Hello,

We build survey and spraying aircraft and sell them through dealers. Our dealers now ask for an electric multirotor drone that carries parcels from village depots to customers' yards. Please design one. We expect to make 100 a year.

It must carry 10 kg, in boxes up to 400 x 400 mm and 300 mm high. The depots tie their boxes with 25 mm straps. The drone lands itself on a printed marker, leaves the box standing there with nobody's help, and flies home. The box must stay on if the power fails, and under three times its weight. If one motor stops, the craft must come down level and not tumble.

We need 15 minutes of hover with the full load. Our dealers' chargers and spares suit a 44.4 V supply, and loaded hover should take no more than 4 kW. Without a parcel, but with its batteries, the craft may weigh 18 kg, so that one person can lift it.

The landing places are circles of 2.5 m, and the blades must stay inside them. For transport it has to go through a van door 1.3 m wide and 0.7 m high, with no wiring to undo. It flies in dry weather and touches down at 0.5 m/s on paving or short grass.

Dealers must be able to change a motor or an arm with hand tools.

This is a middle-priced machine: cost matters, but not more than a dependable flight. We're a light-metal workshop with a small assembly bench. We can't lay up composites, and at this volume we can pay for simple forms but not for hardened moulds.

Regards,
Product manager

**Design reasoning**

## What the craft has to lift

I size for the brief's limits: 18 kg of craft and 10 kg of parcel, so 28 kg or 275 N. The load cases are steady hover, a hard pull-up at 1.7 times the weight, a 3 g jolt on the parcel and the landing gear, and one dead motor.

## Three corners, two rotors on each

Four single rotors would each lift 69 N in hover and would use the air better. But if one stops, its corner has nothing left. Six single rotors on six arms survive that and fit the landing circle, but they need six folding joints and six pods. I choose three arms with an upper and a lower rotor on each. Every corner then keeps one live rotor, and there are only three joints to lock.

The price is power. Three discs of 711 mm share the load, each of 0.397 m². Treating each pair as one disc, ideal hover power is 3 x √(92³ / (2 x 1.225 x 0.397)), about 2.7 kW. The 4 kW limit therefore asks for two thirds overall efficiency, which is tight.

The rotors stand 720 mm from the hub. Their tips sweep a circle of 2 x (720 + 355.5) = 2,151 mm, and the inner tips pass outside the body shell. The front arms lie 52.5 degrees either side of the nose, and the third points aft. The middle of the three rotors is then 52 mm ahead of the hub, so the parcel hangs there.

## Motors and blades

Each motor turns its propeller directly. At 4 kW each takes 667 W. With about 90% reaching the shaft at an estimated 3,200 rpm, that is 1.8 N m, against 2 N m continuous. The 120 rpm/V winding gives 0.08 N m per ampere, so the 40 A limit allows 3.2 N m. I estimate 76 N per rotor at the 4,200 rpm limit, or 1.7 times the weight for all six.

The blades are bought carbon ones in balanced pairs. They pivot on a milled 7075 yoke and swing in for transport. A wave washer gives each pivot some friction.

## Arms that fold without unplugging

Spread out, the front rotors span 1,142 + 711 = 1,853 mm, too wide for the van. Arms that pull off would mean unplugging the wiring. Arms that fold down at the same place would hang the motors only 30 mm above the ground, where a blade left out could strike it. So the arms fold sideways, 368 mm from the hub.

The arms are 35 x 1.5 mm tube in 6061. In the pull-up each carries 156 N. At the face of the outer root clamp the lever is 500 mm, which gives 78 N m on a section modulus of 1,268 mm³: 61 MPa, about a quarter of yield.

A pin alone would rattle and wear. Two turned 7075 sleeves therefore meet face to face, and an M45 x 1.5 collar draws them together. Greased, 25 N m on a hook spanner gives 25 / (0.13 x 0.045) = 4.3 kN. Hover puts 92 N x 0.352 m = 32 N m on the joint, and the pull-up 55 N m. I estimate that one edge of the faces starts to part at about 40 N m, so they gape a little in the hardest pull-up. About 35 N m on the spanner would keep them shut; the collar must be worked out for it before release. Tipping over the rim takes 4.3 kN x 21.5 mm = 92 N m. The hinge pin has 0.2 mm of play, so it carries nothing while the faces are shut. A set screw in a groove stops the collar from backing off.

The wires run through a 17 mm way in the joint, inside a 12 mm braided sleeve. They have 40 mm of slack, of which folding takes 28 mm.

## A frame of two plates

Two 2 mm plates of laser-cut 7075 lie 50 mm apart. Milled clamps hold each arm at 115 and 215 mm from the hub. In the pull-up the outer one holds 156 x 605 / 100 = 940 N. A pin in each inner clamp sets the arm's reach and keeps its rotors upright.

The cover is 1.6 mm ABS, vacuum formed over a plug. An injection mould would be the hardened tool that the brief rules out. Four wing screws hold it.

## Holding the box without power

An electromagnet would drop the box when the power fails. I use two stainless hooks, linked to one servo. When shut, the servo's horn lies 6.4 degrees past dead centre against a stop. Each hook's seat is straight under its pivot, so the load doesn't turn it open.

At 3 g each hook takes 150 N. Its back is 7 x 4 mm, 7.5 mm off the line of pull: 1,125 / 32.7 + 150 / 28 = 40 MPa.

The box wears a returnable printed hanger with slots for the 25 mm straps and two 6 mm bars. Funnels 26 mm wide find the bars within 10 mm fore and aft. I estimate 1.7 N m at the servo to shut the hooks under full load, and 2.4 N m when the grease has worn; it stalls at 3 N m. Sprung pads and feelers steady the box and report it, and a sensor watches each hook.

## Legs that straddle the box

The skids leave 556 mm between them, and the lid hangs 343 mm above the ground. Two bent hoops, two braces and two skids of 22 x 1.5 mm tube are welded into one rigid gear. At 3 g each leg takes 206 N. The lever to the clamp is 192 mm and the section modulus 464 mm³: 85 MPa. Sprung legs would be kinder but add joints and mass.

## Supply and bought units

Two 6-cell packs of 25 Ah in series give 44.4 V and 1.11 kWh. They feed a distribution board between the plates through a 300 A fuse and a solid-state switch. Each motor controller has its own 40 A fuse. Two 5 V converters serve the flight controller alone. A downward camera with a range sensor hangs under the rear arm and finds the marker. Motors, controllers, radios and servo are bought complete.

## Building and mending it

The gear is welded and coated first. The pods are wired and closed, and the arms are pinned and bonded on the bench, with the wires drawn through. The arms are then clamped to the lower plate one by one. Release, feelers and board follow, then the top deck, the gear, the packs, the shell and the propellers.

A motor comes out once its pod is opened with hex keys and its three phase leads are unplugged from the controller. Soldered leads would take the controller out with it. The leads with plugs are long enough for the pod's side to come 20 mm out, where the plugs can be pulled. An arm needs the top deck off, because its clamp bolts lie under the upper plate.

## Check against the brief

- **Payload 10 kg, held at 3 g and without power:** the hooks hold by calculation, with 40 MPa under a centred load, about 90 at the inner corner, against 205 MPa yield. Their brass pins take about 60 MPa of at least 120. The printed hanger and off-centre boxes are to be tested.
- **Box 400 x 400 x 300 mm, 25 mm straps:** met, with 556 mm between the skids, 343 mm under the hanger and 27 mm slots. Nothing taller than about 340 mm can stand under the craft.
- **Unaided set-down on a marker:** to be tested. A 300 mm box hangs 43 mm above the ground and drops that far when the hooks open; a lower box drops further. I must ask what drop the goods can bear; beyond it the release needs a winch.
- **One motor stopped:** missed with a full parcel, by my estimate, and the weakest point. The rotor left at that corner must hold 92 N, and I estimate 76 N when it works in a pair. Without a parcel it needs only 59 N; that case is to be tested. Before release, and before any flight with a parcel, stronger motors, with controllers, fuses and if need be blades to suit, must let one rotor alone hold 92 N and still steer. The reserve for steering has to be worked out, and so do the added mass and the load on the arms and the packs. The model still has the weaker motors, with their controllers and fuses.
- **15 minutes, 4 kW:** the power is to be tested. 1.11 kWh / 4 kW is 16.7 minutes to empty, but 13.3 with the usual fifth kept back, so at 4 kW the time is missed. Hover must draw under 3.55 kW, or the packs must grow.
- **44.4 V:** met, 2 x 22.2 V in series. Whether the dealers' chargers take 22.2 V packs has to be asked.
- **18 kg:** to be weighed. The budget is 15 kg, but I estimate that the pieces as sized come nearer to 17 kg, which leaves little room for stronger motors or larger packs.
- **2.5 m circle:** met in size, 2.15 m. That leaves about 170 mm for landing off the middle, which is to be tested.
- **Van door 1.3 x 0.7 m, wiring left plugged:** met over the pods, about 1.17 m wide and 0.58 m high, with the blades swung inward. A folded arm has no catch and must be strapped to the landing gear; three 1 m hook-and-loop straps must be added for this, and aren't in the model yet.
- **Touchdown at 0.5 m/s:** estimated 130 MPa in the hoops, against 276 MPa yield; to be tested. The softer welds have to be worked out first. At about 1 m/s with a full load the hoops would stay bent.
- **Dry weather:** met. Motors and pods are open for cooling.
- **Hand tools:** met for an arm and for a motor, with hex keys. The phase leads have plugs inside the pod, so the controller stays when a motor is changed.
- **100 a year, no composites or hardened moulds:** met in method: the blades are bought and the cover is formed over a plug. The bench hours are still to be worked out.
- **Middle price:** not costed; to be priced before release.

design.py (build123d, millimetres) builds the pieces and their assembly, and ends with product, the parts list, where each made piece names the folder of its shop programs. Its other words: bodies: what moves as one, the first standing still; joins: how the copies of a body hold; joints: a tree, each at 0 in the pose drawn; stops: copies that meet at the end of a range; loops: pins that close a linkage; followers: pushed along until they touch; springs: their two ends; cables: drawn only; order: each copy with the way it comes from, and how far; show: about six seconds of the product at work; carries: the load of its use; yearly: how many are made in a year; spec: the ratings, loads, sizes and flows of such a product; drives: what moves each axis; tools: tool points with their payload; balances: it walks, flies, swims or balances. Part 1 of 3:

FILE: design.py
"""Parcel drone with three folding arms, six coaxial rotors and a servo cargo release."""
import functools
import math

from build123d import *


# ---------------------------------------------------------------- sizes
# Layout. The origin lies under the point where the three arms meet.
ARM_Z, REACH, PAYLOAD = 436, 720, 10
ARM_ANGLES = {"rear": 180, "right": -52.5, "left": 52.5}
ROTOR_ANGLES = (169, 165, 73, 135, 124, 120)
CLEAR = {3: 3.4, 4: 4.5}
CLINCH = {3: (4.2, 6.3, 1.5), 4: (5.4, 7.9, 2)}  # clinch nuts: hole, body, height

PLATE_T, FRAME_GAP = 2, 50
PLATE_BREAK = 0.3  # the lower plate lies open to the hand: its outline and windows are chamfered on both faces
FLOOR_Z, DECK_Z = ARM_Z - FRAME_GAP / 2, ARM_Z + FRAME_GAP / 2 + PLATE_T  # top faces of the two plates
BELLY_Z = FLOOR_Z - PLATE_T
PLATE_EDGE = [(-226, 58), (-38, 151), (126, 223), (160, 197), (204, 128), (231, 45)]
SIDE_WINDOW = [(-74, 62), (36, 62), (36, 116), (58, 172), (-36, 136), (-74, 117)]
CORNER_WINDOW = [(166, 56), (208, 56), (192, 116), (166, 150)]
LOWER_WINDOWS = [(-202, -144, 30), (-100, 6, 32), (98, 146, 72), (160, 198, 42)]  # from x, to x, half width
UPPER_WINDOWS = [(-168, -128, 27), (-58, 84, 34), (98, 146, 72), (196, 214, 24)]
CLAMP_AT, CLAMP_W, CLAMP_T, CLAMP_BOLT, CLAMP_SLIT = (115, 215), 54, 10, 22, 0.8
CAP_EAR, CAP_CROWN, CAP_R, CAP_SCREW = 17, 28, 4, 9  # the caps' bolts lie under the upper plate, which is screwed to their crowns
ROOT_PIN, ROOT_PIN_PLAY = (4, 10), 0.03  # in each inner clamp; it sets the arm's reach and stands its rotors upright
SPACER_D, SPACER_TAP, STANDOFF_H = 8, 14, 10

TUBE_D, TUBE_WALL, SLEEVE_D, SOCKET_D, SOCKET_L = 35, 1.5, 40, 35.2, 44
ROOT_R, SPLIT_R, SLEEVE_L = 105, 368, 63
WAY_D, WAY_EASE, POD_WAY_D, GROMMET_D = 17, 0.8, 26, 26  # cable ways, eased at every mouth
# The collar is a union nut: its lip draws the outer sleeve's flange onto the inner sleeve. Greased, 25 N m on a hook spanner gives 4.3 kN.
LOCK_D, LOCK_PITCH, LOCK_L, LOCK_TRAVEL = 45, 1.5, 14, 24.3  # M45 x 1.5; undone, it stays on the outer sleeve, kept by the tube screws' heads
FLANGE_D, FLANGE_L, LIP_D, RELIEF_D, FACE_RECESS = 43.2, 4, 40.2, 45.4, (34, 0.5)  # the faces bear on their rims
COLLAR_D, COLLAR_L, NECK_D, NECK_END = 49, 27, 44, 22
LOCK_SCREW_Z, LOCK_SCREW_L, LOCK_GROOVE, SPANNER_D = 8.5, 5, (38.4, 4.2), 5  # a set screw in a groove keeps the collar from backing off
PIN_D, PIN_L, PIN_Y, PIN_BACK, KNUCKLE_R, PIN_PRESS, PIN_PLAY = 5, 24, 14.5, 5.5, 6, 0.02, 0.2  # the pin carries nothing in flight
TONGUE_W, TONGUE_R, SLOT_W, SLOT_L = 12, 5, 12.2, 15  # the round nose stays out of the cable way as it turns
STOP_Y, TONGUE_L = PIN_Y + PIN_BACK, PIN_BACK + TONGUE_R  # the folded arm stops on a flat at STOP_Y
TUBE_SCREW_D, TUBE_SCREW_IN = 3, 14  # from the mouth of each sleeve; two screws key each bonded tube, and end flush with its bore

# Pods, about the rotor axis
POD_BACK, POD_FRONT, POD_W, POD_H, POD_WALL, SIDE_T = -58, 41, 76, 70, 5, 1.5
POD_L, POD_MID = POD_FRONT - POD_BACK, (POD_FRONT + POD_BACK) / 2
SHELF_H, SHELF_T, SHELF_RIM, SHELF_X = 6, 3.5, 2.5, (POD_BACK + POD_WALL, POD_FRONT - SIDE_T)  # the motor plates
SHELF_WINDOWS = [(-38.5, 0, 22, 32), (28.5, 0, 13, 32), (-4, -28, 40, 12), (-4, 28, 40, 12)]  # x, y, length, width; four spokes of 10 and more carry the motor
SIDE_SCREW_PITCH, END_SCREW_PITCH, EDGE_TAP = 68, 56, 9
POD_SLEEVE_L, POD_FLANGE_D, POD_FLANGE_T, POD_PCD, POD_SEAT = 67, 54, 3, 47, 6
POD_MOUTH = REACH + POD_BACK + POD_WALL - POD_SLEEVE_L
SIDE_VENT, SIDE_VENT_AT = (30, 11), (21, 15)
ESC, ESC_SCREW, ESC_POWER_X, ESC_SIGNAL_X, ESC_SOCKET_H = (72, 14, 44), 28, 10, 24, 4
PHASE_X, PHASE_UP, PHASE_SOCKET_D = (-12, -5, 2), 16, 6  # so far forward, the phase leads are long enough to draw a pod's side 20 mm out and unplug them

# Motors, bought complete and balanced; from the mounting face
MOTOR_D, BASE_D, BASE_T, BASE_RELIEF, MOTOR_PCD = 108, 106, 2.5, 1, 40  # the flange stands clear of the pod's side plates and cover
STATOR_D, STATOR_BORE, STATOR_Z, STACK, SLOTS, POLES, AIR_GAP = 98, 70, 12, 10, 36, 42, 0.4
SHAFT_D, SHAFT_FOOT, TOWER_D, TOWER_H = 15, 5, 34, 26
BELL_BORE, BELL_SKIRT, BELL_SEAM, BELL_ROOF, BELL_TOP, BOSS_D, HUB_PCD = 105.6, 5, 24, 28, 36, 34, 23
SPIGOT, STUB_D = (17, 2.5), 6

# Folding propellers: bought carbon blades, matched in pairs, on a yoke
PROP_D, PIVOT_R, POST_D, YOKE_T, STRAP_T = 711, 40, 10, 5, 2  # in forward flight the blades bend the yoke once a turn, most beside the motor's boss
EYE_D, EYE_H, EYE_BORE, NYLON_T, WAVE_GAP = 24, 10, POST_D + 0.2, 2.5, 0.6
POST_FILLET, NYLON_BORE, WAVE_D, WAVE_BORE = 2, 15, 20, 10.5  # each post's root is rounded, inside its nylon washer
YOKE_DROP, YOKE_SEAT, SEAT_FILLET = 2, BOSS_D + 1, 4  # the yoke's arms are so much thicker on the motor's side, beyond the seat for its boss
POST_H = NYLON_T + EYE_H + WAVE_GAP
BLADE_Z = BELL_TOP + YOKE_T + NYLON_T + EYE_H / 2
BLADE_ROWS = [(5, -10, 10, 9, 0), (35, -11, 17, 7.5, 9), (55, -13, 33, 6.2, 17), (75, -14, 45, 5.4, 19), (95, -14, 45, 4.8, 17), (135, -13, 39, 4, 14),
              (215, -11, 27, 3, 10), (PROP_D / 2 - PIVOT_R, -8, 15, 2, 8)]  # from the pivot, leading edge, trailing edge, thickness, pitch
UPPER_HAND = -1  # the upper rotors turn clockwise, seen from above
BLADE_FOLD = ((-159, 138), (-140, 144))  # upper, lower

RIM_Z, SHELL_WALL, SHELL_EDGE = 404, 1.6, 13
ROOF_ROWS = [(0, -240, 247, 180), (90, -229, 233, 178), (180, -195, 190, 173), (270, -138, 118, 165)]  # y, tail, nose, height
FLANK = [(-300, 33), (-38, 164), (210, 271)]
ROOF_FULL, ROOF_LEAN, FLANK_LEAN = (3.8, 5), (3.5, 3), 3
SEAT_Z, SEAT_D, NOTCH_W, NOTCH_R = 166, 22, 40, 8
SHELL_POST_L = RIM_Z + SEAT_Z - SHELL_WALL - DECK_Z

# Landing gear
LEG_D, LEG_WALL, LEG_BEND, GEAR_X, LEG_PITCH, TRACK = 22, 1.5, 70, 10, 236, 578
SKID_L, PLUG_T, BRACE_Z, HOOP_Z, COPE_LAND, VENT_D = 620, 3, 275, 392, 5, 4
SADDLE_Y, SADDLE_W, SADDLE_T, SADDLE_BOLT = 90, 44, 14, 17
AERIAL_TOP, AERIAL_L, AERIAL_D, TIE_Z = 340, 192, 10, (305, 245)

# Cargo release, about the servo's shaft
RELEASE_X, RELEASE_Z, RELEASE_SWING = 52, 386, 76
CHANNEL_L, CHANNEL_W, CHANNEL_H, CHANNEL_T, CHANNEL_R = 126, 32, 43, 2, 2
CRANK_R, HOOK_X, HOOK_UP, HOOK_SEAT, HOOK_T, LINK_T, HOOK_PIN_D = 9, 46, 12, -27, 4, 2, 6
OVER_CENTRE = 1  # shut, the crank pins lie so far past the line of the links, and the load presses the horn on its stop screw
HOOK_FRONT, HOOK_BACK, HOOK_THROAT, HOOK_DEEP, SOLE_L = 7.5, -11, 4, 7, 11
TOE_L, TOE_RISE, TOE_H, TOE_R = 18, 0.5, 4, 25  # the toe is a hollow cam, greased: over most of the hook's swing it lifts a bar that hangs 3 low
SERVO, SERVO_X, SERVO_HOLES = (40, 20), 10, (48, 10)  # standard servo: body 40 x 20, holes 48 x 10
LATCH_SENSOR_AT, LATCH_GAP, END_PLAY = (HOOK_X + 6, -8), 1, 0.5  # each sensor loses its hook at 4 degrees, with the bar still on the flat seat

# The hanger is strapped on the parcel's lid. Slots in a plate on each cheek find its bars, and its flared walls find the plates
BAR_D, BAR_L, BAR_GLUE, BAR_PLAY = 6, 60, 0.1, 0.4
BAR_Z = HOOK_SEAT + BAR_D / 2
FUNNEL_T, FUNNEL_TOP, FUNNEL_STEP, FUNNEL_FOOT, FUNNEL_MOUTH = 2, -11, -16, -37, 26
FUNNEL_SCREWS = [(-28, -15), (28, -15)]
LID_Z, HANGER_L, HANGER_T, HANGER_WALL, HANGER_PLAY = -43, 110, 3.5, 6, 0.5
HANGER_KNEE, HANGER_TOP, HANGER_FLARE, STRAP_X, STRAP_SLOT = -33, -16, 8.5, 22, (27, 2.5)  # for 25 mm parcel straps

# Box pads and feelers, from the belly
GUIDE_H, GUIDE_T, GUIDE_EDGE, GUIDE_BORE, GUIDE_FLOOR, GUIDE_SCREWS = 55, 16, (-44, 14), 10.2, 6, (-14, -28)
STEM_D, HEAD_D, HEAD_L, SENSOR_DROP = 6, 10, 8, 45  # each sensor sees the head at rest, and loses it when a box lifts it
SENSOR_D, SENSOR_PITCH, INSERT_D, INSERT_L, INSERT_PRESS = 8, 1, 11, 8, 0.1  # a knurled brass insert takes each sensor's M8 x 1
PAD_D, PAD_H, PAD_TRAVEL, FEELER_TRAVEL = 43, 10, 22, 10
SPRING_L, SPRING_FREE, SPRING_D, SPRING_WIRE, TAIL_D = GUIDE_H - GUIDE_FLOOR - HEAD_L, 55, 9.5, 0.7, 7.5

# Supply and avionics
PACK, PACK_X, TRAY_T, MAT_T, BELT_W, BELT_T, BELT_X = (206, 91, 66), 75, 1.5, 5, 25, 1.2, 55
TRAY_Z = DECK_Z + STANDOFF_H
BOARD, BOARD_X, BOARD_T, BOARD_R, BOARD_HOLES = (150, 100), 15, 2, 4, (138, 88)
BOARD_Z = FLOOR_Z + STANDOFF_H
OUTLETS = {"rear": ((-75, 0), 180), "right": ((8, -50), -90), "left": ((8, 50), 90)}  # middle of each arm's sockets on the board, and the way they face
TERMINAL_X, TERMINAL_Y, TERMINAL_H, OUTLET_PITCH, XT60_PITCH, XT30_PITCH, SOCKET_Z, HEADER_H = 40, 11, 9, 32, 7.2, 5, 4.2, 7
HEADERS = {"throttles": (-46, 30), "pilot": (-31, -45), "computer": (-49, -45), "right feeler": (-59, -45), "feed": (-48, -31), "pilot supply 1": (-35, -31), "pilot supply 2": (-22, -31),
           "left feeler": (-59, 45), "button": (-47, 46), "centre feeler": (-35, 45), "servo": (-24, 45), "rear latch": (42, -45), "front latch": (54, -45),
           "right pad": (68, -33), "switch": (68, -24), "left pad": (68, 33), "lamp": (68, 24)}  # upright plugs on the board
WAVE_L, WAVE_H, BRAID_D, BRAID_L = 35, 8, 12, 100  # of the slack in the arms' wires, and of their sleeve at the fold
DECK, DECK_X, DAMPER_H, DAMPER_PITCH = (100, 84), -110, 12, (80, 68)
PILOT, RADIO, PLUG_BLOCK, PLUG_X, MAST_X = (84, 44, 18), (50, 30, 14), (24, 90, 22), 205, -180
SWITCH, SWITCH_X, SWITCH_SCREW, COMPUTER, COMPUTER_AT, COMPUTER_SCREW = (64, 40, 24), 179, 26, (64, 34, 16), (-115, -64), 24
BRACKET, BRACKET_T, BRACKET_R, BUTTON_ALONG, BUTTON_H, FINGER_D = (17, 28, 35), 2, 2, 42, 24, 20  # the button stands behind a hole in the left flank, clear of the parcel
CAMERA_R, CAMERA_CLAMP_L, CAMERA_CLAMP_H, CAMERA_BOLT, CAMERA = 267, 42, 23, 22, (34, 52, 32)


def pair(points):
    """Points on both sides of the centre plane."""
    return [(x, side * y) for x, y in points for side in (-1, 1)]


def grid(dx, dy, x=0):
    return pair([(x - dx / 2, dy / 2), (x + dx / 2, dy / 2)])


def polar(r, angle):
    return r * math.cos(math.radians(angle)), r * math.sin(math.radians(angle))


def ring_of(d, count=4, start=45):
    return [polar(d / 2, start + 360 * k / count) for k in range(count)]


def xy(place):
    return place.position.X, place.position.Y


HOOP_X = (GEAR_X - LEG_PITCH / 2, GEAR_X + LEG_PITCH / 2)
SHELL_POSTS = pair([(88, 193), (-174, 58)])
SPACERS = [(x + side * SADDLE_BOLT, y) for x in HOOP_X for y in (-SADDLE_Y, SADDLE_Y) for side in (-1, 1)]
MID_SPACERS = pair([(-20, 56)])
CLAMP_BOLTS = [xy(Rot(0, 0, a) * Pos(r, side * CLAMP_BOLT)) for a in ARM_ANGLES.values() for r in CLAMP_AT for side in (-1, 1)]
CAP_SCREWS = [xy(Rot(0, 0, a) * Pos(r, side * CAP_SCREW)) for a in ARM_ANGLES.values() for r in CLAMP_AT for side in (-1, 1)]
ROOT_PINS, LEG_CLAMPS = [polar(CLAMP_AT[0], a) for a in ARM_ANGLES.values()], pair([(x, SADDLE_Y) for x in HOOP_X])
GUIDES = [Pos(101, -160, BELLY_Z), Pos(101, 160, BELLY_Z), Pos(-129, -52, BELLY_Z) * Rot(0, 0, -90), Pos(-129, 52, BELLY_Z) * Rot(0, 0, 90),
          Pos(RELEASE_X, 62, BELLY_Z) * Rot(0, 0, 180)]  # the last, beside the hooks, feels a small parcel
GUIDE_HOLES = [xy(guide * Pos(x, 0)) for guide in GUIDES for x in GUIDE_SCREWS]
CHANNEL_NUTS = grid(60, 14) + [(CRANK_R, 0)]  # the last takes the horn's stop screw
BOARD_POSTS, TRAY_POSTS, DAMPERS = grid(*BOARD_HOLES, BOARD_X), grid(162, 104, PACK_X), grid(*DAMPER_PITCH, DECK_X)
RADIOS, RADIO_SCREW, PLUG_SCREW, PILOT_SCREW = pair([(118, 126)]), 16, 38, 30
SWITCH_HOLES, COMPUTER_HOLES, BRACKET_HOLES = [(-SWITCH_SCREW, 0), (SWITCH_SCREW, 0)], [(-COMPUTER_SCREW, 0), (COMPUTER_SCREW, 0)], pair([(-9.5, 8)])
FLANK_ANGLE = math.degrees(math.atan2(PLATE_EDGE[2][1] - PLATE_EDGE[1][1], PLATE_EDGE[2][0] - PLATE_EDGE[1][0]))
BUTTON_MOUNT = Pos(*PLATE_EDGE[1], DECK_Z) * Rot(0, 0, FLANK_ANGLE) * Pos(BUTTON_ALONG, 0, 0) * Rot(0, 0, 90)  # on the upper plate's edge, X outward
FINGER_HOLE = Plane(BUTTON_MOUNT.position + (0, 0, BUTTON_H - RIM_Z), z_dir=polar(1, FLANK_ANGLE + 90))  # in the shell
LAMP_AT, PANEL_D, PANEL_L = (214, 30), 12, 14
ON_FLOOR = (Align.CENTER, Align.CENTER, Align.MIN)
HANGING = (Align.CENTER, Align.CENTER, Align.MAX)

# Half sections (radius, z) of the turned pieces: the outside from the lower end upward, then the bore downward.
SHAFT_R, FOOT_R, MAGNET_TOP, BASE_TOP = SHAFT_D / 2, STATOR_BORE / 2 + 1.5, STATOR_Z + STACK + 1, BASE_RELIEF + BASE_T
SPIGOT_R, SPIGOT_TOP, STUB_TOP = SPIGOT[0] / 2 - 0.03, BELL_TOP + SPIGOT[1], BELL_TOP + YOKE_T + POST_H + STRAP_T
BASE_OUT = [(FOOT_R, 0), (FOOT_R, BASE_RELIEF), (BASE_D / 2, BASE_RELIEF), (BASE_D / 2, BASE_TOP), (FOOT_R, BASE_TOP), (FOOT_R, STATOR_Z), (STATOR_BORE / 2, STATOR_Z), (STATOR_BORE / 2, STATOR_Z + STACK),
            (TOWER_D / 2, STATOR_Z + STACK), (TOWER_D / 2, TOWER_H)]
BASE_IN = [(SHAFT_R + 0.05, TOWER_H), (SHAFT_R + 0.05, SHAFT_FOOT), (SHAFT_R + 3, SHAFT_FOOT), (SHAFT_R + 3, 0)]  # its two bearings are left undrawn
BELL_OUT = [(MOTOR_D / 2, BELL_SKIRT), (MOTOR_D / 2, BELL_SEAM - 0.5), (MOTOR_D / 2 - 0.5, BELL_SEAM), (MOTOR_D / 2, BELL_SEAM + 0.5), (MOTOR_D / 2, BELL_ROOF + 1), (MOTOR_D / 2 - 1, BELL_ROOF + 2),
            (BOSS_D / 2, BELL_TOP - 3), (BOSS_D / 2, BELL_TOP)]
BELL_IN = [(SHAFT_R, BELL_TOP), (SHAFT_R, BELL_ROOF), (BELL_BORE / 2 - 1, BELL_ROOF), (BELL_BORE / 2 - 1, MAGNET_TOP), (BELL_BORE / 2, MAGNET_TOP), (BELL_BORE / 2, BELL_SKIRT)]
SHAFT_OUT = [(SHAFT_R + 1.5, 2), (SHAFT_R + 1.5, SHAFT_FOOT - 0.05), (SHAFT_R, SHAFT_FOOT - 0.05), (SHAFT_R, TOWER_H + 0.05), (SHAFT_R + 1.5, TOWER_H + 0.05), (SHAFT_R + 1.5, BELL_TOP), (SPIGOT_R, BELL_TOP),
             (SPIGOT_R, SPIGOT_TOP - 0.4), (SPIGOT_R - 0.4, SPIGOT_TOP), (STUB_D / 2, SPIGOT_TOP), (STUB_D / 2, STUB_TOP - 0.5), (STUB_D / 2 - 0.5, STUB_TOP)]
WAY_R, SOCKET_FLOOR, (RECESS_D, RECESS_L) = WAY_D / 2, SLEEVE_L - SOCKET_L, FACE_RECESS
INNER_OUT = [(SLEEVE_D / 2 - 1, -SLEEVE_L), (SLEEVE_D / 2, 1 - SLEEVE_L), (SLEEVE_D / 2, (SLEEVE_D - LOCK_D) / 2 - LOCK_L), (LOCK_D / 2, -LOCK_L), (LOCK_D / 2, -1), (LOCK_D / 2 - 1, 0)]
INNER_IN = [(RECESS_D / 2 + RECESS_L, 0), (RECESS_D / 2, -RECESS_L), (WAY_R + WAY_EASE, -RECESS_L), (WAY_R, -RECESS_L - WAY_EASE), (WAY_R, WAY_EASE - SOCKET_FLOOR), (WAY_R + WAY_EASE, -SOCKET_FLOOR),
            (SOCKET_D / 2, -SOCKET_FLOOR), (SOCKET_D / 2, 0.5 - SLEEVE_L), (SOCKET_D / 2 + 0.5, -SLEEVE_L)]
OUTER_OUT = [(FLANGE_D / 2, 0), (FLANGE_D / 2, FLANGE_L), (SLEEVE_D / 2, FLANGE_L), (SLEEVE_D / 2, SLEEVE_L - 1), (SLEEVE_D / 2 - 1, SLEEVE_L)]
OUTER_IN = [(SOCKET_D / 2 + 0.5, SLEEVE_L), (SOCKET_D / 2, SLEEVE_L - 0.5), (SOCKET_D / 2, SOCKET_FLOOR), (WAY_R + WAY_EASE, SOCKET_FLOOR), (WAY_R, SOCKET_FLOOR - WAY_EASE), (WAY_R, WAY_EASE), (WAY_R + WAY_EASE, 0)]
COLLAR_END, THREAD_END = COLLAR_L - LOCK_L, -1
COLLAR_OUT = [(COLLAR_D / 2 - 0.6, -LOCK_L), (COLLAR_D / 2, 0.6 - LOCK_L), (COLLAR_D / 2, COLLAR_END - 1), (COLLAR_D / 2 - 1, COLLAR_END), (NECK_D / 2, COLLAR_END), (NECK_D / 2, NECK_END - 0.6), (NECK_D / 2 - 0.6, NECK_END)]
COLLAR_IN = [(LIP_D / 2 + 0.4, NECK_END), (LIP_D / 2, NECK_END - 0.4), (LIP_D / 2, FLANGE_L + 0.4), (LIP_D / 2 + 0.4, FLANGE_L), (RELIEF_D / 2, FLANGE_L), (RELIEF_D / 2, THREAD_END), (LOCK_D / 2, THREAD_END), (LOCK_D / 2, -LOCK_L)]
POD_SLEEVE_OUT = [(SLEEVE_D / 2 - 1, 0), (SLEEVE_D / 2 - 0.03, 1), (SLEEVE_D / 2 - 0.03, POD_SLEEVE_L), (POD_FLANGE_D / 2, POD_SLEEVE_L), (POD_FLANGE_D / 2, POD_SLEEVE_L + POD_FLANGE_T)]
POD_SOCKET = POD_SLEEVE_L + POD_FLANGE_T - POD_SEAT
POD_SLEEVE_IN = [(POD_WAY_D / 2 + 1, POD_SLEEVE_L + POD_FLANGE_T), (POD_WAY_D / 2, POD_SLEEVE_L + POD_FLANGE_T - 1), (POD_WAY_D / 2, POD_SOCKET), (SOCKET_D / 2, POD_SOCKET), (SOCKET_D / 2, 0.5), (SOCKET_D / 2 + 0.5, 0)]
ROOT_TUBE_L, ARM_TUBE_R = SPLIT_R - SLEEVE_L + SOCKET_L - ROOT_R, SPLIT_R + SLEEVE_L - SOCKET_L
ARM_TUBE_L = POD_MOUTH + POD_SOCKET - ARM_TUBE_R
TUBE_SCREW_R = (SPLIT_R - SLEEVE_L + TUBE_SCREW_IN, SPLIT_R + SLEEVE_L - TUBE_SCREW_IN, POD_MOUTH + TUBE_SCREW_IN)
HEAD_Z = GUIDE_FLOOR - GUIDE_H
PAD_TOP, PAD_THREAD = -GUIDE_H - PAD_TRAVEL, 8
STEM_OUT = [(1.5, PAD_TOP - PAD_THREAD), (2, PAD_TOP - PAD_THREAD + 0.5), (2, PAD_TOP), (STEM_D / 2 - 0.04, PAD_TOP), (STEM_D / 2 - 0.04, HEAD_Z), (HEAD_D / 2, HEAD_Z), (HEAD_D / 2, HEAD_Z + HEAD_L)]
FEELER_TIP = PAD_TOP - PAD_H + PAD_TRAVEL - FEELER_TRAVEL
FEELER_OUT = [(1.5, FEELER_TIP), (STEM_D / 2 - 0.04, FEELER_TIP + 1.5), *STEM_OUT[4:], (TAIL_D / 2, HEAD_Z + HEAD_L), (TAIL_D / 2, -FEELER_TRAVEL - 0.5), (TAIL_D / 2 - 0.5, -FEELER_TRAVEL)]
PAD_OUT = [(PAD_D / 2, -PAD_H), (PAD_D / 2, 2 - PAD_H), (7, -3), (5.5, 0)]
CHEEK_Y = CHANNEL_W / 2 + CHANNEL_T
HOOK_HEAD_D = 9
HOOK_PIN_OUT = [(HOOK_PIN_D / 2 - 0.4, -CHEEK_Y - 3), (HOOK_PIN_D / 2 - 0.03, -CHEEK_Y - 2.6), (HOOK_PIN_D / 2 - 0.03, CHEEK_Y), (HOOK_HEAD_D / 2, CHEEK_Y), (HOOK_HEAD_D / 2, CHEEK_Y + 1.5)]
CLIP_GROOVE = (5, -CHEEK_Y - END_PLAY - 0.75, -CHEEK_Y - END_PLAY)  # for DIN 6799 size 5
BUSH_L = (CHANNEL_W - HOOK_T - END_PLAY) / 2


# ---------------------------------------------------------------- shared features
def turned(outside, inside=None):
    """A solid of revolution about Z; without a bore it closes on the axis."""
    with BuildPart() as p:
        with BuildSketch(Plane.XZ) as half:
            with BuildLine():
                Polyline(*outside, *(inside or [(0, outside[-1][1]), (0, outside[0][1])]), close=True)
            make_face()
        revolve(half.sketch, axis=Axis.Z)
    return p.part


def ring(outer, inner, high, z=0):
    return turned([(outer / 2, z), (outer / 2, z + high)], [(inner / 2, z + high), (inner / 2, z)])


def rounded(points, radius):
    with BuildSketch() as s:
        with BuildLine():
            Polyline(*points, close=True)
        make_face()
        fillet(s.vertices(), radius)
    return s.sketch


def sectors(inner, outer, count, spoke, radius, start=45):
    """Windows between spokes."""
    with BuildSketch() as s:
        Circle(outer)
        Circle(inner, mode=Mode.SUBTRACT)
        with PolarLocations(outer / 2 + 1, count, start):
            Rectangle(outer, spoke, mode=Mode.SUBTRACT)
        fillet(s.vertices(), radius)
    return s.sketch


def bores(d, depth, starts, way):
    """Holes to subtract, from their mouths along way."""
    return [Solid.make_cylinder(d / 2, depth, Plane(start, z_dir=way)) for start in starts]


def at_height(points, z):
    return [(x, y, z) for x, y in points]


def female(d, starts, way, depth, pitch=None):
    pitch = pitch or {3: 0.5, 4: 0.7, 6: 1}[d]
    return [{"male": False, "d": d, "pitch": pitch, "from": list(s), "to": [a + depth * w for a, w in zip(s, way)]} for s in starts]


def male(d, pitch, z0, z1):
    return [{"male": True, "d": d, "pitch": pitch, "from": [0, 0, z0], "to": [0, 0, z1]}]


UP, DOWN = (0, 0, 1), (0, 0, -1)


# ---------------------------------------------------------------- shell
def arch(y, tail, nose, high, t):
    """The roof's outline at y, t inside the skin."""
    mid, half, high = (tail + nose) / 2, (nose - tail) / 2 - t * math.hypot(1, y / 300), high - t
    leans, points = [math.tan(math.radians(a)) for a in ROOF_LEAN], []
    for k in range(25):
        c, s, n = math.cos(math.pi * k / 24), math.sin(math.pi * k / 24), ROOF_FULL[k > 12]
        r = (abs(c) ** n + abs(s) ** n) ** (-1 / n)
        points.append(Vector(mid + (half - leans[k > 12] * high * r * s) * r * c, y, high * r * s))
    top = Edge.make_spline(points, [Vector(-leans[0], 0, 1), Vector(-leans[1], 0, -1)], parameters=list(range(25)))
    return Wire([top, Edge.make_line(points[-1], points[0])])


def flanks(z, t):
    """The two bowed sides at height z, t inside the skin."""
    inset = 1.1 * (t + z * math.tan(math.radians(FLANK_LEAN)))
    left, right = ([Vector(x, side * (y - inset), z) for x, y in FLANK] for side in (1, -1))
    ahead = [left[2], left[2] + (90, 0, 0), right[2] + (90, 0, 0), right[2]]
    return Wire([Edge.make_three_point_arc(*left), *(Edge.make_line(a, b) for a, b in zip(ahead, ahead[1:])), Edge.make_three_point_arc(*right[::-1]), Edge.make_line(right[0], left[0])])


@functools.cache
def dome(t):
    rows = [(-y, *row) for y, *row in ROOF_ROWS[:0:-1]] + ROOF_ROWS
    with BuildPart() as p:
        add(Solid.make_loft([arch(*row, t) for row in rows]))
        add(Solid.make_loft([flanks(-5, t), flanks(200, t)], ruled=True), mode=Mode.INTERSECT)
        fillet([e for e in p.edges() if e.bounding_box().max.Z > 50], SHELL_EDGE - t)
        with Locations(at_height(SHELL_POSTS, SEAT_Z - t)):  # flat seats for the wing screws
            Cone(SEAT_D / 2 + t / 3, SEAT_D / 2 + t / 3 + 30, 20, align=ON_FLOOR, mode=Mode.SUBTRACT)
    return p.part


def arm_notch():
    """Seen along the arm: an arch, rounded where it meets the rim."""
    with BuildSketch() as s:
        with Locations((0, ARM_Z - RIM_Z - 20)):
            SlotCenterToCenter(40, NOTCH_W, rotation=90)
        Rectangle(NOTCH_W + 4 * NOTCH_R, 30, align=(Align.CENTER, Align.MAX))
        fillet([v for v in s.vertices() if abs(v.Y) < 0.01 and abs(v.X) < NOTCH_W / 2 + 1], NOTCH_R)
    return s.sketch


def make_shell():
    skin, room, notch = dome(0), dome(SHELL_WALL), arm_notch()
    with BuildPart() as p:
        add(skin)
        add(room, mode=Mode.SUBTRACT)
        for angle in ARM_ANGLES.values():
            extrude(Plane.YZ.rotated((0, 0, angle)).offset(200) * notch, amount=100, dir=(*polar(1, angle), 0), mode=Mode.SUBTRACT)
        add(bores(CLEAR[4] + 0.5, 10, at_height(SHELL_POSTS, SEAT_Z + 5), DOWN) + bores(FINGER_D, 20, [FINGER_HOLE.origin], FINGER_HOLE.z_dir), mode=Mode.SUBTRACT)
    return p.part


def pillar(length):
    """A round post, tapped M4 at both ends."""
    with BuildPart() as p:
        Cylinder(SPACER_D / 2, length, align=ON_FLOOR)
        chamfer(p.edges().filter_by(GeomType.CIRCLE), 0.3)
        add(bores(4, SPACER_TAP, [(0, 0, 0)], UP) + bores(4, SPACER_TAP, [(0, 0, length)], DOWN), mode=Mode.SUBTRACT)
    return p.part


def make_shell_post():
    return pillar(SHELL_POST_L)


def make_spacer():
    return pillar(FRAME_GAP)


# ---------------------------------------------------------------- centre frame
def centre_plate(windows, holes, edge_break=0):
    outline = rounded(PLATE_EDGE + [(x, -y) for x, y in PLATE_EDGE[::-1]], 12)
    cutouts = [rounded([(x, side * y) for x, y in w[::side]], 8) for w in (SIDE_WINDOW, CORNER_WINDOW) for side in (1, -1)]
    with BuildPart() as p:
        with BuildSketch():
            add(outline)
            add(cutouts, mode=Mode.SUBTRACT)
            for x0, x1, half in windows:
                with Locations(((x0 + x1) / 2, 0)):
                    RectangleRounded(x1 - x0, 2 * half, 8, mode=Mode.SUBTRACT)
        extrude(amount=PLATE_T, dir=UP)
        if edge_break:
            chamfer(p.faces().filter_by(Plane.XY).edges(), edge_break)
        with BuildSketch():
            for d, points in holes:
                with Locations(points):
                    Circle(d / 2)
        extrude(amount=PLATE_T, dir=UP, mode=Mode.SUBTRACT)
    return p.part


def shifted(points, x, y=0):
    return [(x + dx, y + dy) for dx, dy in points]


def make_lower_plate():
    return centre_plate(LOWER_WINDOWS, [(CLEAR[4], CLAMP_BOLTS + SPACERS + MID_SPACERS + shifted(CHANNEL_NUTS, RELEASE_X)), (ROOT_PIN[0] + 0.3, ROOT_PINS),
                                        (CLEAR[3], BOARD_POSTS + GUIDE_HOLES + LEG_CLAMPS + shifted(SWITCH_HOLES, SWITCH_X)), (PANEL_D + 0.2, [LAMP_AT])], PLATE_BREAK)


UNIT_HOLES = [(x + side * RADIO_SCREW, y) for x, y in RADIOS for side in (-1, 1)] + pair([(PLUG_X, PLUG_SCREW)]) + shifted(COMPUTER_HOLES, *COMPUTER_AT) + [xy(BUTTON_MOUNT * Pos(x, y)) for x, y in BRACKET_HOLES]


def make_upper_plate():
    return centre_plate(UPPER_WINDOWS, [(CLEAR[4], CAP_SCREWS + SPACERS + MID_SPACERS + SHELL_POSTS + [(MAST_X, 0)]), (CLEAR[3], TRAY_POSTS + DAMPERS + UNIT_HOLES)])


def half_clamp(bore, wide, high, thick, holes, ear=None):
    """Half a clamp round a tube along Z; its back lies at y = high. holes: (diameter, x). ear: the height left beside its crown."""
    with BuildPart() as p:
        with BuildSketch() as s:
            with Locations((0, CLAMP_SLIT / 2)):
                Rectangle(wide, (ear or high) - CLAMP_SLIT / 2, align=(Align.CENTER, Align.MIN))
                if ear:
                    Rectangle(CAP_CROWN, high - CLAMP_SLIT / 2, align=(Align.CENTER, Align.MIN))
            fillet([v for v in s.vertices() if abs(v.X) > wide / 2 - 0.01 or v.Y > high - 0.01], 1)
            if ear:
                fillet([v for v in s.vertices() if abs(abs(v.X) - CAP_CROWN / 2) + abs(v.Y - ear) < 0.01], CAP_R)
            Circle(bore / 2, mode=Mode.SUBTRACT)
        extrude(s.sketch, amount=thick / 2, both=True)
        for d, x in holes:
            add(bores(d, high, [(x, 0, 0)], (0, 1, 0)), mode=Mode.SUBTRACT)
    return p.part


def make_root_clamp():
    """Screwed to the lower plate; the same two tapped holes take the cap's bolts from above."""
    return half_clamp(TUBE_D, CLAMP_W, FRAME_GAP / 2, CLAMP_T, [(4, -CLAMP_BOLT), (4, CLAMP_BOLT), (ROOT_PIN[0] - PIN_PRESS, 0)])


def make_root_cap():
    return half_clamp(TUBE_D, CLAMP_W, FRAME_GAP / 2, CLAMP_T, [(d, side * x) for d, x in ((CLEAR[4], CLAMP_BOLT), (4, CAP_SCREW)) for side in (-1, 1)], CAP_EAR)


def make_leg_clamp():
    """One of two like halves; an M3 screw in its back holds the upper one to the plate."""
    return half_clamp(LEG_D, SADDLE_W, BELLY_Z - HOOP_Z, SADDLE_T, [(CLEAR[4], -SADDLE_BOLT), (CLEAR[4], SADDLE_BOLT), (3, 0)])


def make_button_bracket():
    foot, wide, high = BRACKET
    with BuildPart() as p:
        with BuildSketch(Plane.XZ) as s:
            Polygon((-foot, 0), (0, 0), (0, high), (-BRACKET_T, high), (-BRACKET_T, BRACKET_T), (-foot, BRACKET_T), align=None)
            for corner, radius in ((0, BRACKET_R + BRACKET_T), (BRACKET_T, BRACKET_R)):
                fillet([v for v in s.vertices() if abs(v.X + corner) + abs(v.Y - corner) < 0.01], radius)
        extrude(s.sketch, amount=wide / 2, both=True)
        add(bores(PANEL_D + 0.2, BRACKET_T, [(0, 0, BUTTON_H)], (-1, 0, 0)) + bores(CLINCH[3][0], BRACKET_T, at_height(BRACKET_HOLES, 0), UP), mode=Mode.SUBTRACT)
    return p.part


def tray_outline(inset):
    with BuildSketch() as s:
        RectangleRounded(PACK[0] - 2 * inset, 2 * PACK[1] - 2 * inset, 10)
        with GridLocations(64, 2 * 52, 2, 2):
            RectangleRounded(52, 52, 8, mode=Mode.SUBTRACT)
        with GridLocations(92, 1, 2, 1):
            RectangleRounded(76, 30, 8, mode=Mode.SUBTRACT)
    return s.sketch


def sheet_with_holes(outline, thick, d, points):
    with BuildPart() as p:
        with BuildSketch():
            add(outline)
            with Locations(points):
                Circle(d / 2, mode=Mode.SUBTRACT)
        extrude(amount=thick)
    return p.part


def make_battery_tray():
    return sheet_with_holes(tray_outline(0), TRAY_T, CLEAR[3], [(x - PACK_X, y) for x, y in TRAY_POSTS])


def make_battery_mat():
    return sheet_with_holes(tray_outline(3), MAT_T, 9, [(x - PACK_X, y) for x, y in TRAY_POSTS])


def make_avionics_deck():
    with BuildSketch() as s:
        RectangleRounded(*DECK, 8)
        RectangleRounded(40, 60, 8, mode=Mode.SUBTRACT)
    return sheet_with_holes(s.sketch, TRAY_T, CLEAR[3], grid(*DAMPER_PITCH) + [(-PILOT_SCREW, 0), (PILOT_SCREW, 0)])


def make_power_board():
    with BuildSketch() as s:
        RectangleRounded(*BOARD, BOARD_R)
    return sheet_with_holes(s.sketch, BOARD_T, 3.2, grid(*BOARD_HOLES))


# ---------------------------------------------------------------- arms (Z runs outward along the arm)
def cross_holes(d, heights):
    return bores(d, 60, [(0, -30, z) for z in heights], (0, 1, 0))


def arm_tube(length, screws, pins=()):
    """Its +X side lies down."""
    tube = ring(TUBE_D, TUBE_D - 2 * TUBE_WALL, length)
    with BuildPart() as p:
        add(tube)
        add(cross_holes(TUBE_SCREW_D + 0.1, screws) + bores(ROOT_PIN[0] + ROOT_PIN_PLAY, TUBE_D, [(0, 0, z) for z in pins], (1, 0, 0)), mode=Mode.SUBTRACT)
    return p.part


def make_root_tube():
    return arm_tube(ROOT_TUBE_L, [TUBE_SCREW_R[0] - ROOT_R], [CLAMP_AT[0] - ROOT_R])


def make_arm_tube():
    return arm_tube(ARM_TUBE_L, [r - ARM_TUBE_R for r in TUBE_SCREW_R[1:]])


def make_inner_sleeve():
    blank = turned(INNER_OUT, INNER_IN)
    with BuildPart() as p:
        add(blank)
        Box(SLOT_W, LOCK_D, SLOT_L, align=(Align.CENTER, Align.MIN, Align.MAX), mode=Mode.SUBTRACT)
        with BuildSketch(Plane.YZ) as knuckle:  # the outer sleeve swings round it
            Polygon((0, 0), (STOP_Y, 0), (STOP_Y, -SLOT_L), (LOCK_D, -SLOT_L), (LOCK_D, 1), (0, 1), align=None)
            fillet([v for v in knuckle.vertices() if abs(v.X - STOP_Y) + abs(v.Y) < 0.01], KNUCKLE_R)
        extrude(knuckle.sketch, amount=LOCK_D, both=True, mode=Mode.SUBTRACT)
        add(bores(PIN_D - PIN_PRESS, 60, [(-30, PIN_Y, -PIN_BACK)], (1, 0, 0)) + cross_holes(TUBE_SCREW_D, [TUBE_SCREW_R[0] - SPLIT_R]), mode=Mode.SUBTRACT)
    return p.part


def make_outer_sleeve():
    blank, groove = turned(OUTER_OUT, OUTER_IN), ring(LOCK_D, *LOCK_GROOVE, LOCK_SCREW_Z - LOCK_GROOVE[1] / 2)
    with BuildPart() as p:
        add(blank)
        add(groove, mode=Mode.SUBTRACT)
        with BuildSketch(Plane.YZ) as tongue:
            with Locations((PIN_Y, -PIN_BACK)):
                Circle(TONGUE_R)
                Rectangle(2 * TONGUE_R, PIN_BACK, align=(Align.CENTER, Align.MIN))
                Circle((PIN_D + PIN_PLAY) / 2, mode=Mode.SUBTRACT)
        extrude(tongue.sketch, amount=TONGUE_W / 2, both=True)
        add(cross_holes(TUBE_SCREW_D, [TUBE_SCREW_R[1] - SPLIT_R]), mode=Mode.SUBTRACT)
    return p.part


COLLAR_HOLES = [(SPANNER_D, (1, 0, 0)), (SPANNER_D, (0, 1, 0)), (SPANNER_D, (-1, 0, 0)), (4, (0, -1, 0))]  # three for the hook spanner, and the set screw's


def make_lock_collar():
    blank = turned(COLLAR_OUT, COLLAR_IN)
    with BuildPart() as p:
        add(blank)
        for d, outward in COLLAR_HOLES:
            add(bores(d, COLLAR_D, [(0, 0, LOCK_SCREW_Z)], outward), mode=Mode.SUBTRACT)
    return p.part


def make_camera_clamp():
    """One of two like halves; it takes the camera under the rear arm."""
    with BuildPart() as p:
        with BuildSketch() as s:
            with Locations((0, (CAMERA_CLAMP_H + CLAMP_SLIT / 2) / 2)):
                Rectangle(CAMERA[1] + 2, CAMERA_CLAMP_H - CLAMP_SLIT / 2)
            fillet(s.vertices().group_by(Axis.Y)[-1], 1.5)
            Circle(TUBE_D / 2, mode=Mode.SUBTRACT)
        extrude(amount=CAMERA_CLAMP_L)
        add(bores(CLEAR[4], CAMERA_CLAMP_H, [(side * CAMERA_BOLT, 0, CAMERA_CLAMP_L / 2 + 4) for side in (-1, 1)], (0, 1, 0)), mode=Mode.SUBTRACT)
    return p.part


# ---------------------------------------------------------------- pods
def make_pod_sleeve():
    blank = turned(POD_SLEEVE_OUT, POD_SLEEVE_IN)
    with BuildPart() as p:
        add(blank)
        add(bores(CLEAR[3], POD_FLANGE_T, at_height(ring_of(POD_PCD), POD_SLEEVE_L), UP) + cross_holes(TUBE_SCREW_D, [TUBE_SCREW_IN]), mode=Mode.SUBTRACT)
    return p.part


END_SCREWS = grid(POD_H - SHELF_H, END_SCREW_PITCH)  # on the pod's ends X is up, Y across
SIDE_SCREWS = grid(SIDE_SCREW_PITCH, POD_H - SHELF_H, POD_MID)
ESC_HOLES = [(-ESC_SCREW, 0), (ESC_SCREW, 0)]
# Tapped holes in the edges of a motor plate: the way in, and their mouths
EDGE_HOLES = [((side, 0, 0), at_height(pair([(x, END_SCREW_PITCH / 2)]), -SHELF_H / 2)) for side, x in zip((1, -1), SHELF_X)]
EDGE_HOLES += [((0, -side, 0), [(POD_MID + end * SIDE_SCREW_PITCH / 2, side * POD_W / 2, -SHELF_H / 2) for end in (-1, 1)]) for side in (-1, 1)]


def make_pod_wall():
    with BuildPart() as p:
        Box(POD_H, POD_W, POD_WALL, align=ON_FLOOR)
        Hole(SLEEVE_D / 2)
        with Locations(ring_of(POD_PCD)):
            Hole(1.5)
        with Locations(END_SCREWS):
            Hole(CLEAR[3] / 2)
    return p.part


def make_pod_cover():
    with BuildSketch() as s:
        RectangleRounded(POD_H, POD_W, 1.5)
        with GridLocations(1, 10, 1, 5):  # cooling air
            SlotOverall(44, 4, mode=Mode.SUBTRACT)
    return sheet_with_holes(s.sketch, SIDE_T, CLEAR[3], END_SCREWS)


def shelf_pocket():
    """The hollow under a motor plate; it leaves a rim, and a lug at each corner for two screws."""
    x0, x1, y1 = SHELF_X[0] + SHELF_RIM, SHELF_X[1] - SHELF_RIM, POD_W / 2 - SHELF_RIM
    lug, lug_y = SIDE_SCREW_PITCH / 2 - 4, END_SCREW_PITCH / 2 - 4
    half = [(x0, lug_y), (POD_MID - lug, lug_y), (POD_MID - lug, y1), (POD_MID + lug, y1), (POD_MID + lug, lug_y), (x1, lug_y)]
    return rounded([(x, -y) for x, y in half] + half[::-1], 4.5)


def shelf_windows():
    """For phase leads, cooling air and the shaft's end."""
    with BuildSketch() as s:
        Circle(11)
        for x, y, long, wide in SHELF_WINDOWS:
            with Locations((x, y)):
                RectangleRounded(long, wide, 4.5)
    return s.sketch


def make_motor_plate():
    pocket, windows = shelf_pocket(), shelf_windows()
    with BuildPart() as p:
        with Locations((sum(SHELF_X) / 2, 0)):
            Box(SHELF_X[1] - SHELF_X[0], POD_W, SHELF_H, align=HANGING)
        extrude(Pos(0, 0, -SHELF_T) * pocket, amount=SHELF_H, dir=DOWN, mode=Mode.SUBTRACT)
        extrude(windows, amount=SHELF_H, dir=DOWN, mode=Mode.SUBTRACT)
        with Locations(ring_of(MOTOR_PCD)):
            Hole(CLEAR[4] / 2)
        for direction, mouths in EDGE_HOLES:
            add(bores(3, EDGE_TAP, mouths, direction), mode=Mode.SUBTRACT)
    return p.part


def make_side_plate():
    with BuildSketch() as s:
        with Locations((POD_MID, 0)):
            RectangleRounded(POD_L, POD_H, 1.5)
            with GridLocations(2 * SIDE_VENT_AT[0], 2 * SIDE_VENT_AT[1], 2, 2):
                RectangleRounded(*SIDE_VENT, 2, mode=Mode.SUBTRACT)
    return sheet_with_holes(s.sketch, SIDE_T, CLEAR[3], SIDE_SCREWS + ESC_HOLES)


# ---------------------------------------------------------------- motors
BASE_INNER_VENTS, BASE_OUTER_VENTS, BELL_VENTS = (TOWER_D / 2 + 0.5, 32.5, 4, 8, 3.5), (37.5, 50, 4, 8, 3.5), (22, 48, 6, 7, 3.5, 30)
BASE_TAP = 10


def make_motor_base():
    blank, vents = turned(BASE_OUT, BASE_IN), [sectors(*BASE_INNER_VENTS), sectors(*BASE_OUTER_VENTS)]
    with BuildPart() as p:
        add(blank)
        for windows in vents:
            extrude(windows, amount=TOWER_H, mode=Mode.SUBTRACT)
        add(bores(4, BASE_TAP, at_height(ring_of(MOTOR_PCD), 0), UP), mode=Mode.SUBTRACT)
    return p.part


def make_motor_bell():
    """With its shaft, which ends in the yoke's spigot and a stub."""
    blank, shaft, vents = turned(BELL_OUT, BELL_IN), turned(SHAFT_OUT), sectors(*BELL_VENTS)
    with BuildPart() as p:
        add(blank)
        extrude(vents, amount=BELL_TOP, mode=Mode.SUBTRACT)
        add(shaft)
        with Locations(ring_of(HUB_PCD)):
            Hole(1.5)
    return p.part


def make_stator():
    """The toothed stack of laminations."""
    with BuildPart() as p:
        with BuildSketch(Plane.XY.offset(STATOR_Z)):
            Circle(STATOR_D / 2)
            Circle(STATOR_BORE / 2 + 0.03, mode=Mode.SUBTRACT)
            with PolarLocations(44.5, SLOTS, 180 / SLOTS):
                Rectangle(12, 3.6, mode=Mode.SUBTRACT)
        extrude(amount=STACK)
    return p.part


def make_winding():
    """The coils, as their two rings of end turns and the wire in the slots."""
    heads = [ring(95, 77, 3.5, z) for z in (STATOR_Z - 3.5, STATOR_Z + STACK)]
    with BuildPart() as p:
        with BuildSketch(Plane.XY.offset(STATOR_Z)):
            with PolarLocations(43, SLOTS, 180 / SLOTS):
                Rectangle(8, 3.2)
        extrude(amount=STACK)
        add(heads)
    return p.part


def make_magnet_ring():
    with BuildPart() as p:
        with BuildSketch(Plane.XY.offset(MAGNET_TOP)):
            Circle(BELL_BORE / 2 - 0.03)
            Circle(STATOR_D / 2 + AIR_GAP, mode=Mode.SUBTRACT)
            with PolarLocations(STATOR_D / 2 + 0.9, POLES):
                Rectangle(3, 1.2, mode=Mode.SUBTRACT)
        extrude(amount=-STACK - 2)
    return p.part


# ---------------------------------------------------------------- propellers
def yoke_outline(waist):
    with BuildSketch() as s:
        SlotCenterToCenter(2 * PIVOT_R, EYE_D - 4)
        Circle(waist / 2)
        fillet([v for v in s.vertices() if abs(v.X) < waist / 2 and abs(v.Y) > 1], 12)
    return s.sketch


PIVOTS = [(PIVOT_R, 0), (-PIVOT_R, 0)]


def make_prop_yoke():
    outline = yoke_outline(BOSS_D)
    with BuildPart() as p:
        extrude(Pos(0, 0, -YOKE_DROP) * outline, amount=YOKE_DROP + YOKE_T)
        with BuildSketch(Plane.XZ):
            RectangleRounded(YOKE_SEAT + 2 * SEAT_FILLET, 3 * SEAT_FILLET, SEAT_FILLET, align=(Align.CENTER, Align.MAX))
        extrude(amount=BOSS_D, both=True, mode=Mode.SUBTRACT)
        with Locations(at_height(PIVOTS, YOKE_T)):
            Cylinder(POST_D / 2, POST_H, align=ON_FLOOR)
        fillet([wire.edge() for wire in p.faces().filter_by(Plane.XY).sort_by(SortBy.AREA)[-1].inner_wires()], POST_FILLET)
        Hole(SPIGOT[0] / 2)
        with Locations(ring_of(HUB_PCD)):
            Hole(1.6)
        with Locations(PIVOTS):
            Hole(2)
    return p.part


def make_prop_strap():
    with BuildSketch() as s:
        SlotCenterToCenter(2 * PIVOT_R, EYE_D - 4)
        SlotOverall(50, 9, mode=Mode.SUBTRACT)
    return sheet_with_holes(s.sketch, STRAP_T, 4.2, PIVOTS)


def blade_stations(count=16):
    """BLADE_ROWS at even steps."""
    root, tip, rows = BLADE_ROWS[0][0], BLADE_ROWS[-1][0], []
    for k in range(count):
        x = root + (tip - root) * k / (count - 1)
        a, b = next((a, b) for a, b in zip(BLADE_ROWS, BLADE_ROWS[1:]) if x <= b[0])
        rows.append([u + (v - u) * (x - a[0]) / (b[0] - a[0]) for u, v in zip(a, b)])
    return rows


def foil_point(row, s, side, hand):
    """A point s of the chord behind the leading edge of a cambered NACA four-digit section; side 1 is its back, 0 its mean line."""
    x, lead, trail, thick, pitch = row
    chord, a = trail - lead, math.radians(pitch)
    half = 5 * (thick - 0.3) * (0.2969 * s ** 0.5 - 0.126 * s - 0.3516 * s ** 2 + 0.2843 * s ** 3 - 0.1036 * s ** 4) + 0.45 * s
    u = lead + s * chord
    return Vector(x, -hand * u * math.cos(a), 0.008 * pitch * chord * s * (1 - s) + side * half - u * math.sin(a))


def foil(row, hand):
    stops = [(1 - math.cos(math.pi * k / 8)) / 2 for k in range(9)]
    points = [foil_point(row, s, 1, hand) for s in stops[:0:-1]] + [foil_point(row, s, -1, hand) for s in stops]
    return Wire([Edge.make_spline(points, parameters=list(range(17))), Edge.make_line(points[-1], points[0])])


def blade(hand):
    """hand 1 lifts when it turns anticlockwise, seen from above. The root grows out of the eye at its full thickness."""
    with BuildPart() as p:
        Cylinder(EYE_D / 2, EYE_H, rotation=(0, 0, 180))
        add(Solid.make_loft([foil(row, hand) for row in blade_stations()]))
        Hole(EYE_BORE / 2)
    return p.part


def make_upper_blade():
    return blade(UPPER_HAND)


def make_lower_blade():
    return blade(-UPPER_HAND)

# ---------------------------------------------------------------- landing gear
def make_leg_hoop():
    """Both legs of one end, bent from one tube in the YZ plane."""
    foot = LEG_D / 2 + COPE_LAND
    with BuildPart() as p:
        with BuildLine(Plane.YZ) as path:
            FilletPolyline((-TRACK / 2, foot), (-TRACK / 2, HOOP_Z), (TRACK / 2, HOOP_Z), (TRACK / 2, foot), radius=LEG_BEND)
        with BuildSketch(Plane((0, -TRACK / 2, foot))):
            Circle(LEG_D / 2)
            Circle(LEG_D / 2 - LEG_WALL, mode=Mode.SUBTRACT)
        sweep(path=path.line)
        add(bores(LEG_D, 40, [(-20, side * TRACK / 2, LEG_D / 2) for side in (-1, 1)], (1, 0, 0)), mode=Mode.SUBTRACT)
        add(bores(VENT_D, LEG_D, [(0, side * TRACK / 2, BRACE_Z) for side in (-1, 1)], (1, 0, 0)), mode=Mode.SUBTRACT)  # weld vents
    return p.part


def leg_tube(length):
    with BuildPart() as p:
        with BuildSketch(Plane.YZ):
            Circle(LEG_D / 2)
            Circle(LEG_D / 2 - LEG_WALL, mode=Mode.SUBTRACT)
        extrude(amount=length / 2, both=True)
    return p.part


LEG_ENDS = [(-LEG_PITCH / 2, 0), (LEG_PITCH / 2, 0)]


def make_skid():
    tube = leg_tube(SKID_L - 2 * PLUG_T)
    with BuildPart() as p:
        add(tube)
        add(bores(VENT_D, LEG_D, at_height(LEG_ENDS, 0), UP), mode=Mode.SUBTRACT)  # weld vents
    return p.part


def make_leg_brace():
    tube = leg_tube(LEG_PITCH - 2 * COPE_LAND)
    with BuildPart() as p:
        add(tube)
        add(bores(LEG_D, 40, at_height(LEG_ENDS, -20), UP), mode=Mode.SUBTRACT)
    return p.part


# ---------------------------------------------------------------- cargo release
CHANNEL_TOP = BELLY_Z - RELEASE_Z
SERVO_SCREWS = grid(*SERVO_HOLES, SERVO_X)
HOOK_PIVOTS = [(-HOOK_X, HOOK_UP), (HOOK_X, HOOK_UP)]
SERVO_CUTOUT, ACCESS_SLOT = (SERVO[0] + 0.8, SERVO[1] + 0.8), (32, 12)
LATCH_SENSORS = [(end * LATCH_SENSOR_AT[0], LATCH_SENSOR_AT[1]) for end in (-1, 1)]
SHUT_ANGLE = math.degrees(math.asin(OVER_CENTRE / CRANK_R))
CRANK_PIN = polar(CRANK_R, SHUT_ANGLE)
LINK_L, LINK_ANGLE = math.dist(CRANK_PIN, (HOOK_X, 0)), -math.degrees(math.atan2(OVER_CENTRE, HOOK_X - CRANK_PIN[0]))


def make_release_channel():
    with BuildPart() as p:
        with BuildSketch(Plane.YZ):
            for half, top, radius, mode in ((CHEEK_Y, CHANNEL_TOP, CHANNEL_R + CHANNEL_T, Mode.ADD), (CHANNEL_W / 2, CHANNEL_TOP - CHANNEL_T, CHANNEL_R, Mode.SUBTRACT)):
                with Locations((0, top)):
                    RectangleRounded(2 * half, 2 * CHANNEL_H, radius, align=(Align.CENTER, Align.MAX), mode=mode)
            with Locations((0, CHANNEL_TOP - CHANNEL_H)):
                Rectangle(3 * CHANNEL_W, 2 * CHANNEL_H, align=(Align.CENTER, Align.MAX), mode=Mode.SUBTRACT)
        extrude(amount=CHANNEL_L / 2, both=True)
        with BuildSketch(Plane.XZ):  # the servo's cheek
            with Locations((SERVO_X, 0)):
                Rectangle(*SERVO_CUTOUT)
            with Locations(SERVO_SCREWS):
                Circle(CLEAR[3] / 2)
        extrude(amount=-CHANNEL_W, mode=Mode.SUBTRACT)
        with BuildSketch(Plane.XZ):  # the other: keys reach the horn's screws here
            SlotOverall(*ACCESS_SLOT)
            with Locations(LATCH_SENSORS):
                Circle(SENSOR_D / 2 + 0.2)
        extrude(amount=CHANNEL_W, mode=Mode.SUBTRACT)
        add(bores(CLINCH[3][0], 2 * CHANNEL_W, [(x, -CHANNEL_W, z) for x, z in FUNNEL_SCREWS], (0, 1, 0)), mode=Mode.SUBTRACT)
        add(bores(HOOK_PIN_D, 2 * CHANNEL_W, [(x, -CHANNEL_W, z) for x, z in HOOK_PIVOTS], (0, 1, 0)) + bores(CLINCH[4][0], CHANNEL_T, at_height(CHANNEL_NUTS, CHANNEL_TOP), DOWN), mode=Mode.SUBTRACT)
    return p.part


def make_funnel_plate():
    """A funnel leads each of the hanger's bars into a slot, which the hook shuts from below."""
    half, slot_top = (BAR_D + BAR_PLAY) / 2, BAR_Z + BAR_PLAY
    edge = [(CHANNEL_L / 2, FUNNEL_FOOT), (CHANNEL_L / 2, FUNNEL_STEP), (HOOK_X - 7, FUNNEL_STEP), (HOOK_X - 12, FUNNEL_TOP)]
    funnel = [(FUNNEL_MOUTH / 2, FUNNEL_FOOT), (half, HOOK_SEAT + 1), (half, slot_top)]
    with BuildSketch() as s:
        Polygon(*edge, *((-x, z) for x, z in edge[::-1]), align=None)
        fillet(s.vertices(), 1.5)
        with Locations((-HOOK_X, 0), (HOOK_X, 0)):
            Polygon(*funnel, *((-x, z) for x, z in funnel[::-1]), align=None, mode=Mode.SUBTRACT)
            with Locations((0, slot_top)):
                Circle(half, mode=Mode.SUBTRACT)
    return sheet_with_holes(s.sketch, FUNNEL_T, 3.2, FUNNEL_SCREWS)


NUT_PLATE, NUT_HOLES = (7, 18, 4), pair([(0, SERVO_HOLES[1] / 2)])


def make_nut_plate():
    """Takes two of the servo's screws, where no spanner has room."""
    with BuildSketch() as s:
        RectangleRounded(*NUT_PLATE[:2], 2)
    return sheet_with_holes(s.sketch, NUT_PLATE[2], 3, NUT_HOLES)


def make_hook():
    """The toe points to +X; its seat lies straight under the pivot, so that the load doesn't open it."""
    top, sole, tip = HOOK_UP + HOOK_PIN_D, HOOK_SEAT - HOOK_DEEP, HOOK_SEAT + TOE_RISE
    edge = [(HOOK_THROAT, HOOK_SEAT), (-HOOK_THROAT, HOOK_SEAT), (-HOOK_THROAT, HOOK_SEAT + 8), (HOOK_FRONT, HOOK_SEAT + 12), (HOOK_FRONT, top), (-HOOK_PIN_D, top), (HOOK_BACK, -14), (HOOK_BACK, sole),
            (SOLE_L, sole), (TOE_L, tip - TOE_H), (TOE_L, tip)]
    with BuildPart() as p:
        with BuildSketch() as s:
            with BuildLine():
                Polyline(*edge)
                RadiusArc(edge[-1], edge[0], TOE_R)
            make_face()
            fillet(s.vertices().group_by(Axis.Y)[-1], 4.5)
            fillet([v for v in s.vertices() if v.Y < -5], 1)
        extrude(amount=HOOK_T / 2, both=True)
        with Locations((0, HOOK_UP)):
            Hole(HOOK_PIN_D / 2)
        Hole(1.5)
    return p.part


LINK_EYES = [(0, 0), (LINK_L, 0)]


def make_hook_link():
    with BuildSketch() as s:
        with Locations((LINK_L / 2, 0)):
            SlotCenterToCenter(LINK_L, 8)
    return sheet_with_holes(s.sketch, LINK_T, 4, LINK_EYES)


def make_hook_pin():
    blank, groove = turned(HOOK_PIN_OUT), ring(HOOK_HEAD_D, CLIP_GROOVE[0], CLIP_GROOVE[2] - CLIP_GROOVE[1], CLIP_GROOVE[1])
    with BuildPart() as p:
        add(blank)
        add(groove, mode=Mode.SUBTRACT)
    return p.part


HOOK_BUSH = (10, HOOK_PIN_D + 0.1, BUSH_L)


def make_hook_bush():
    return ring(*HOOK_BUSH)
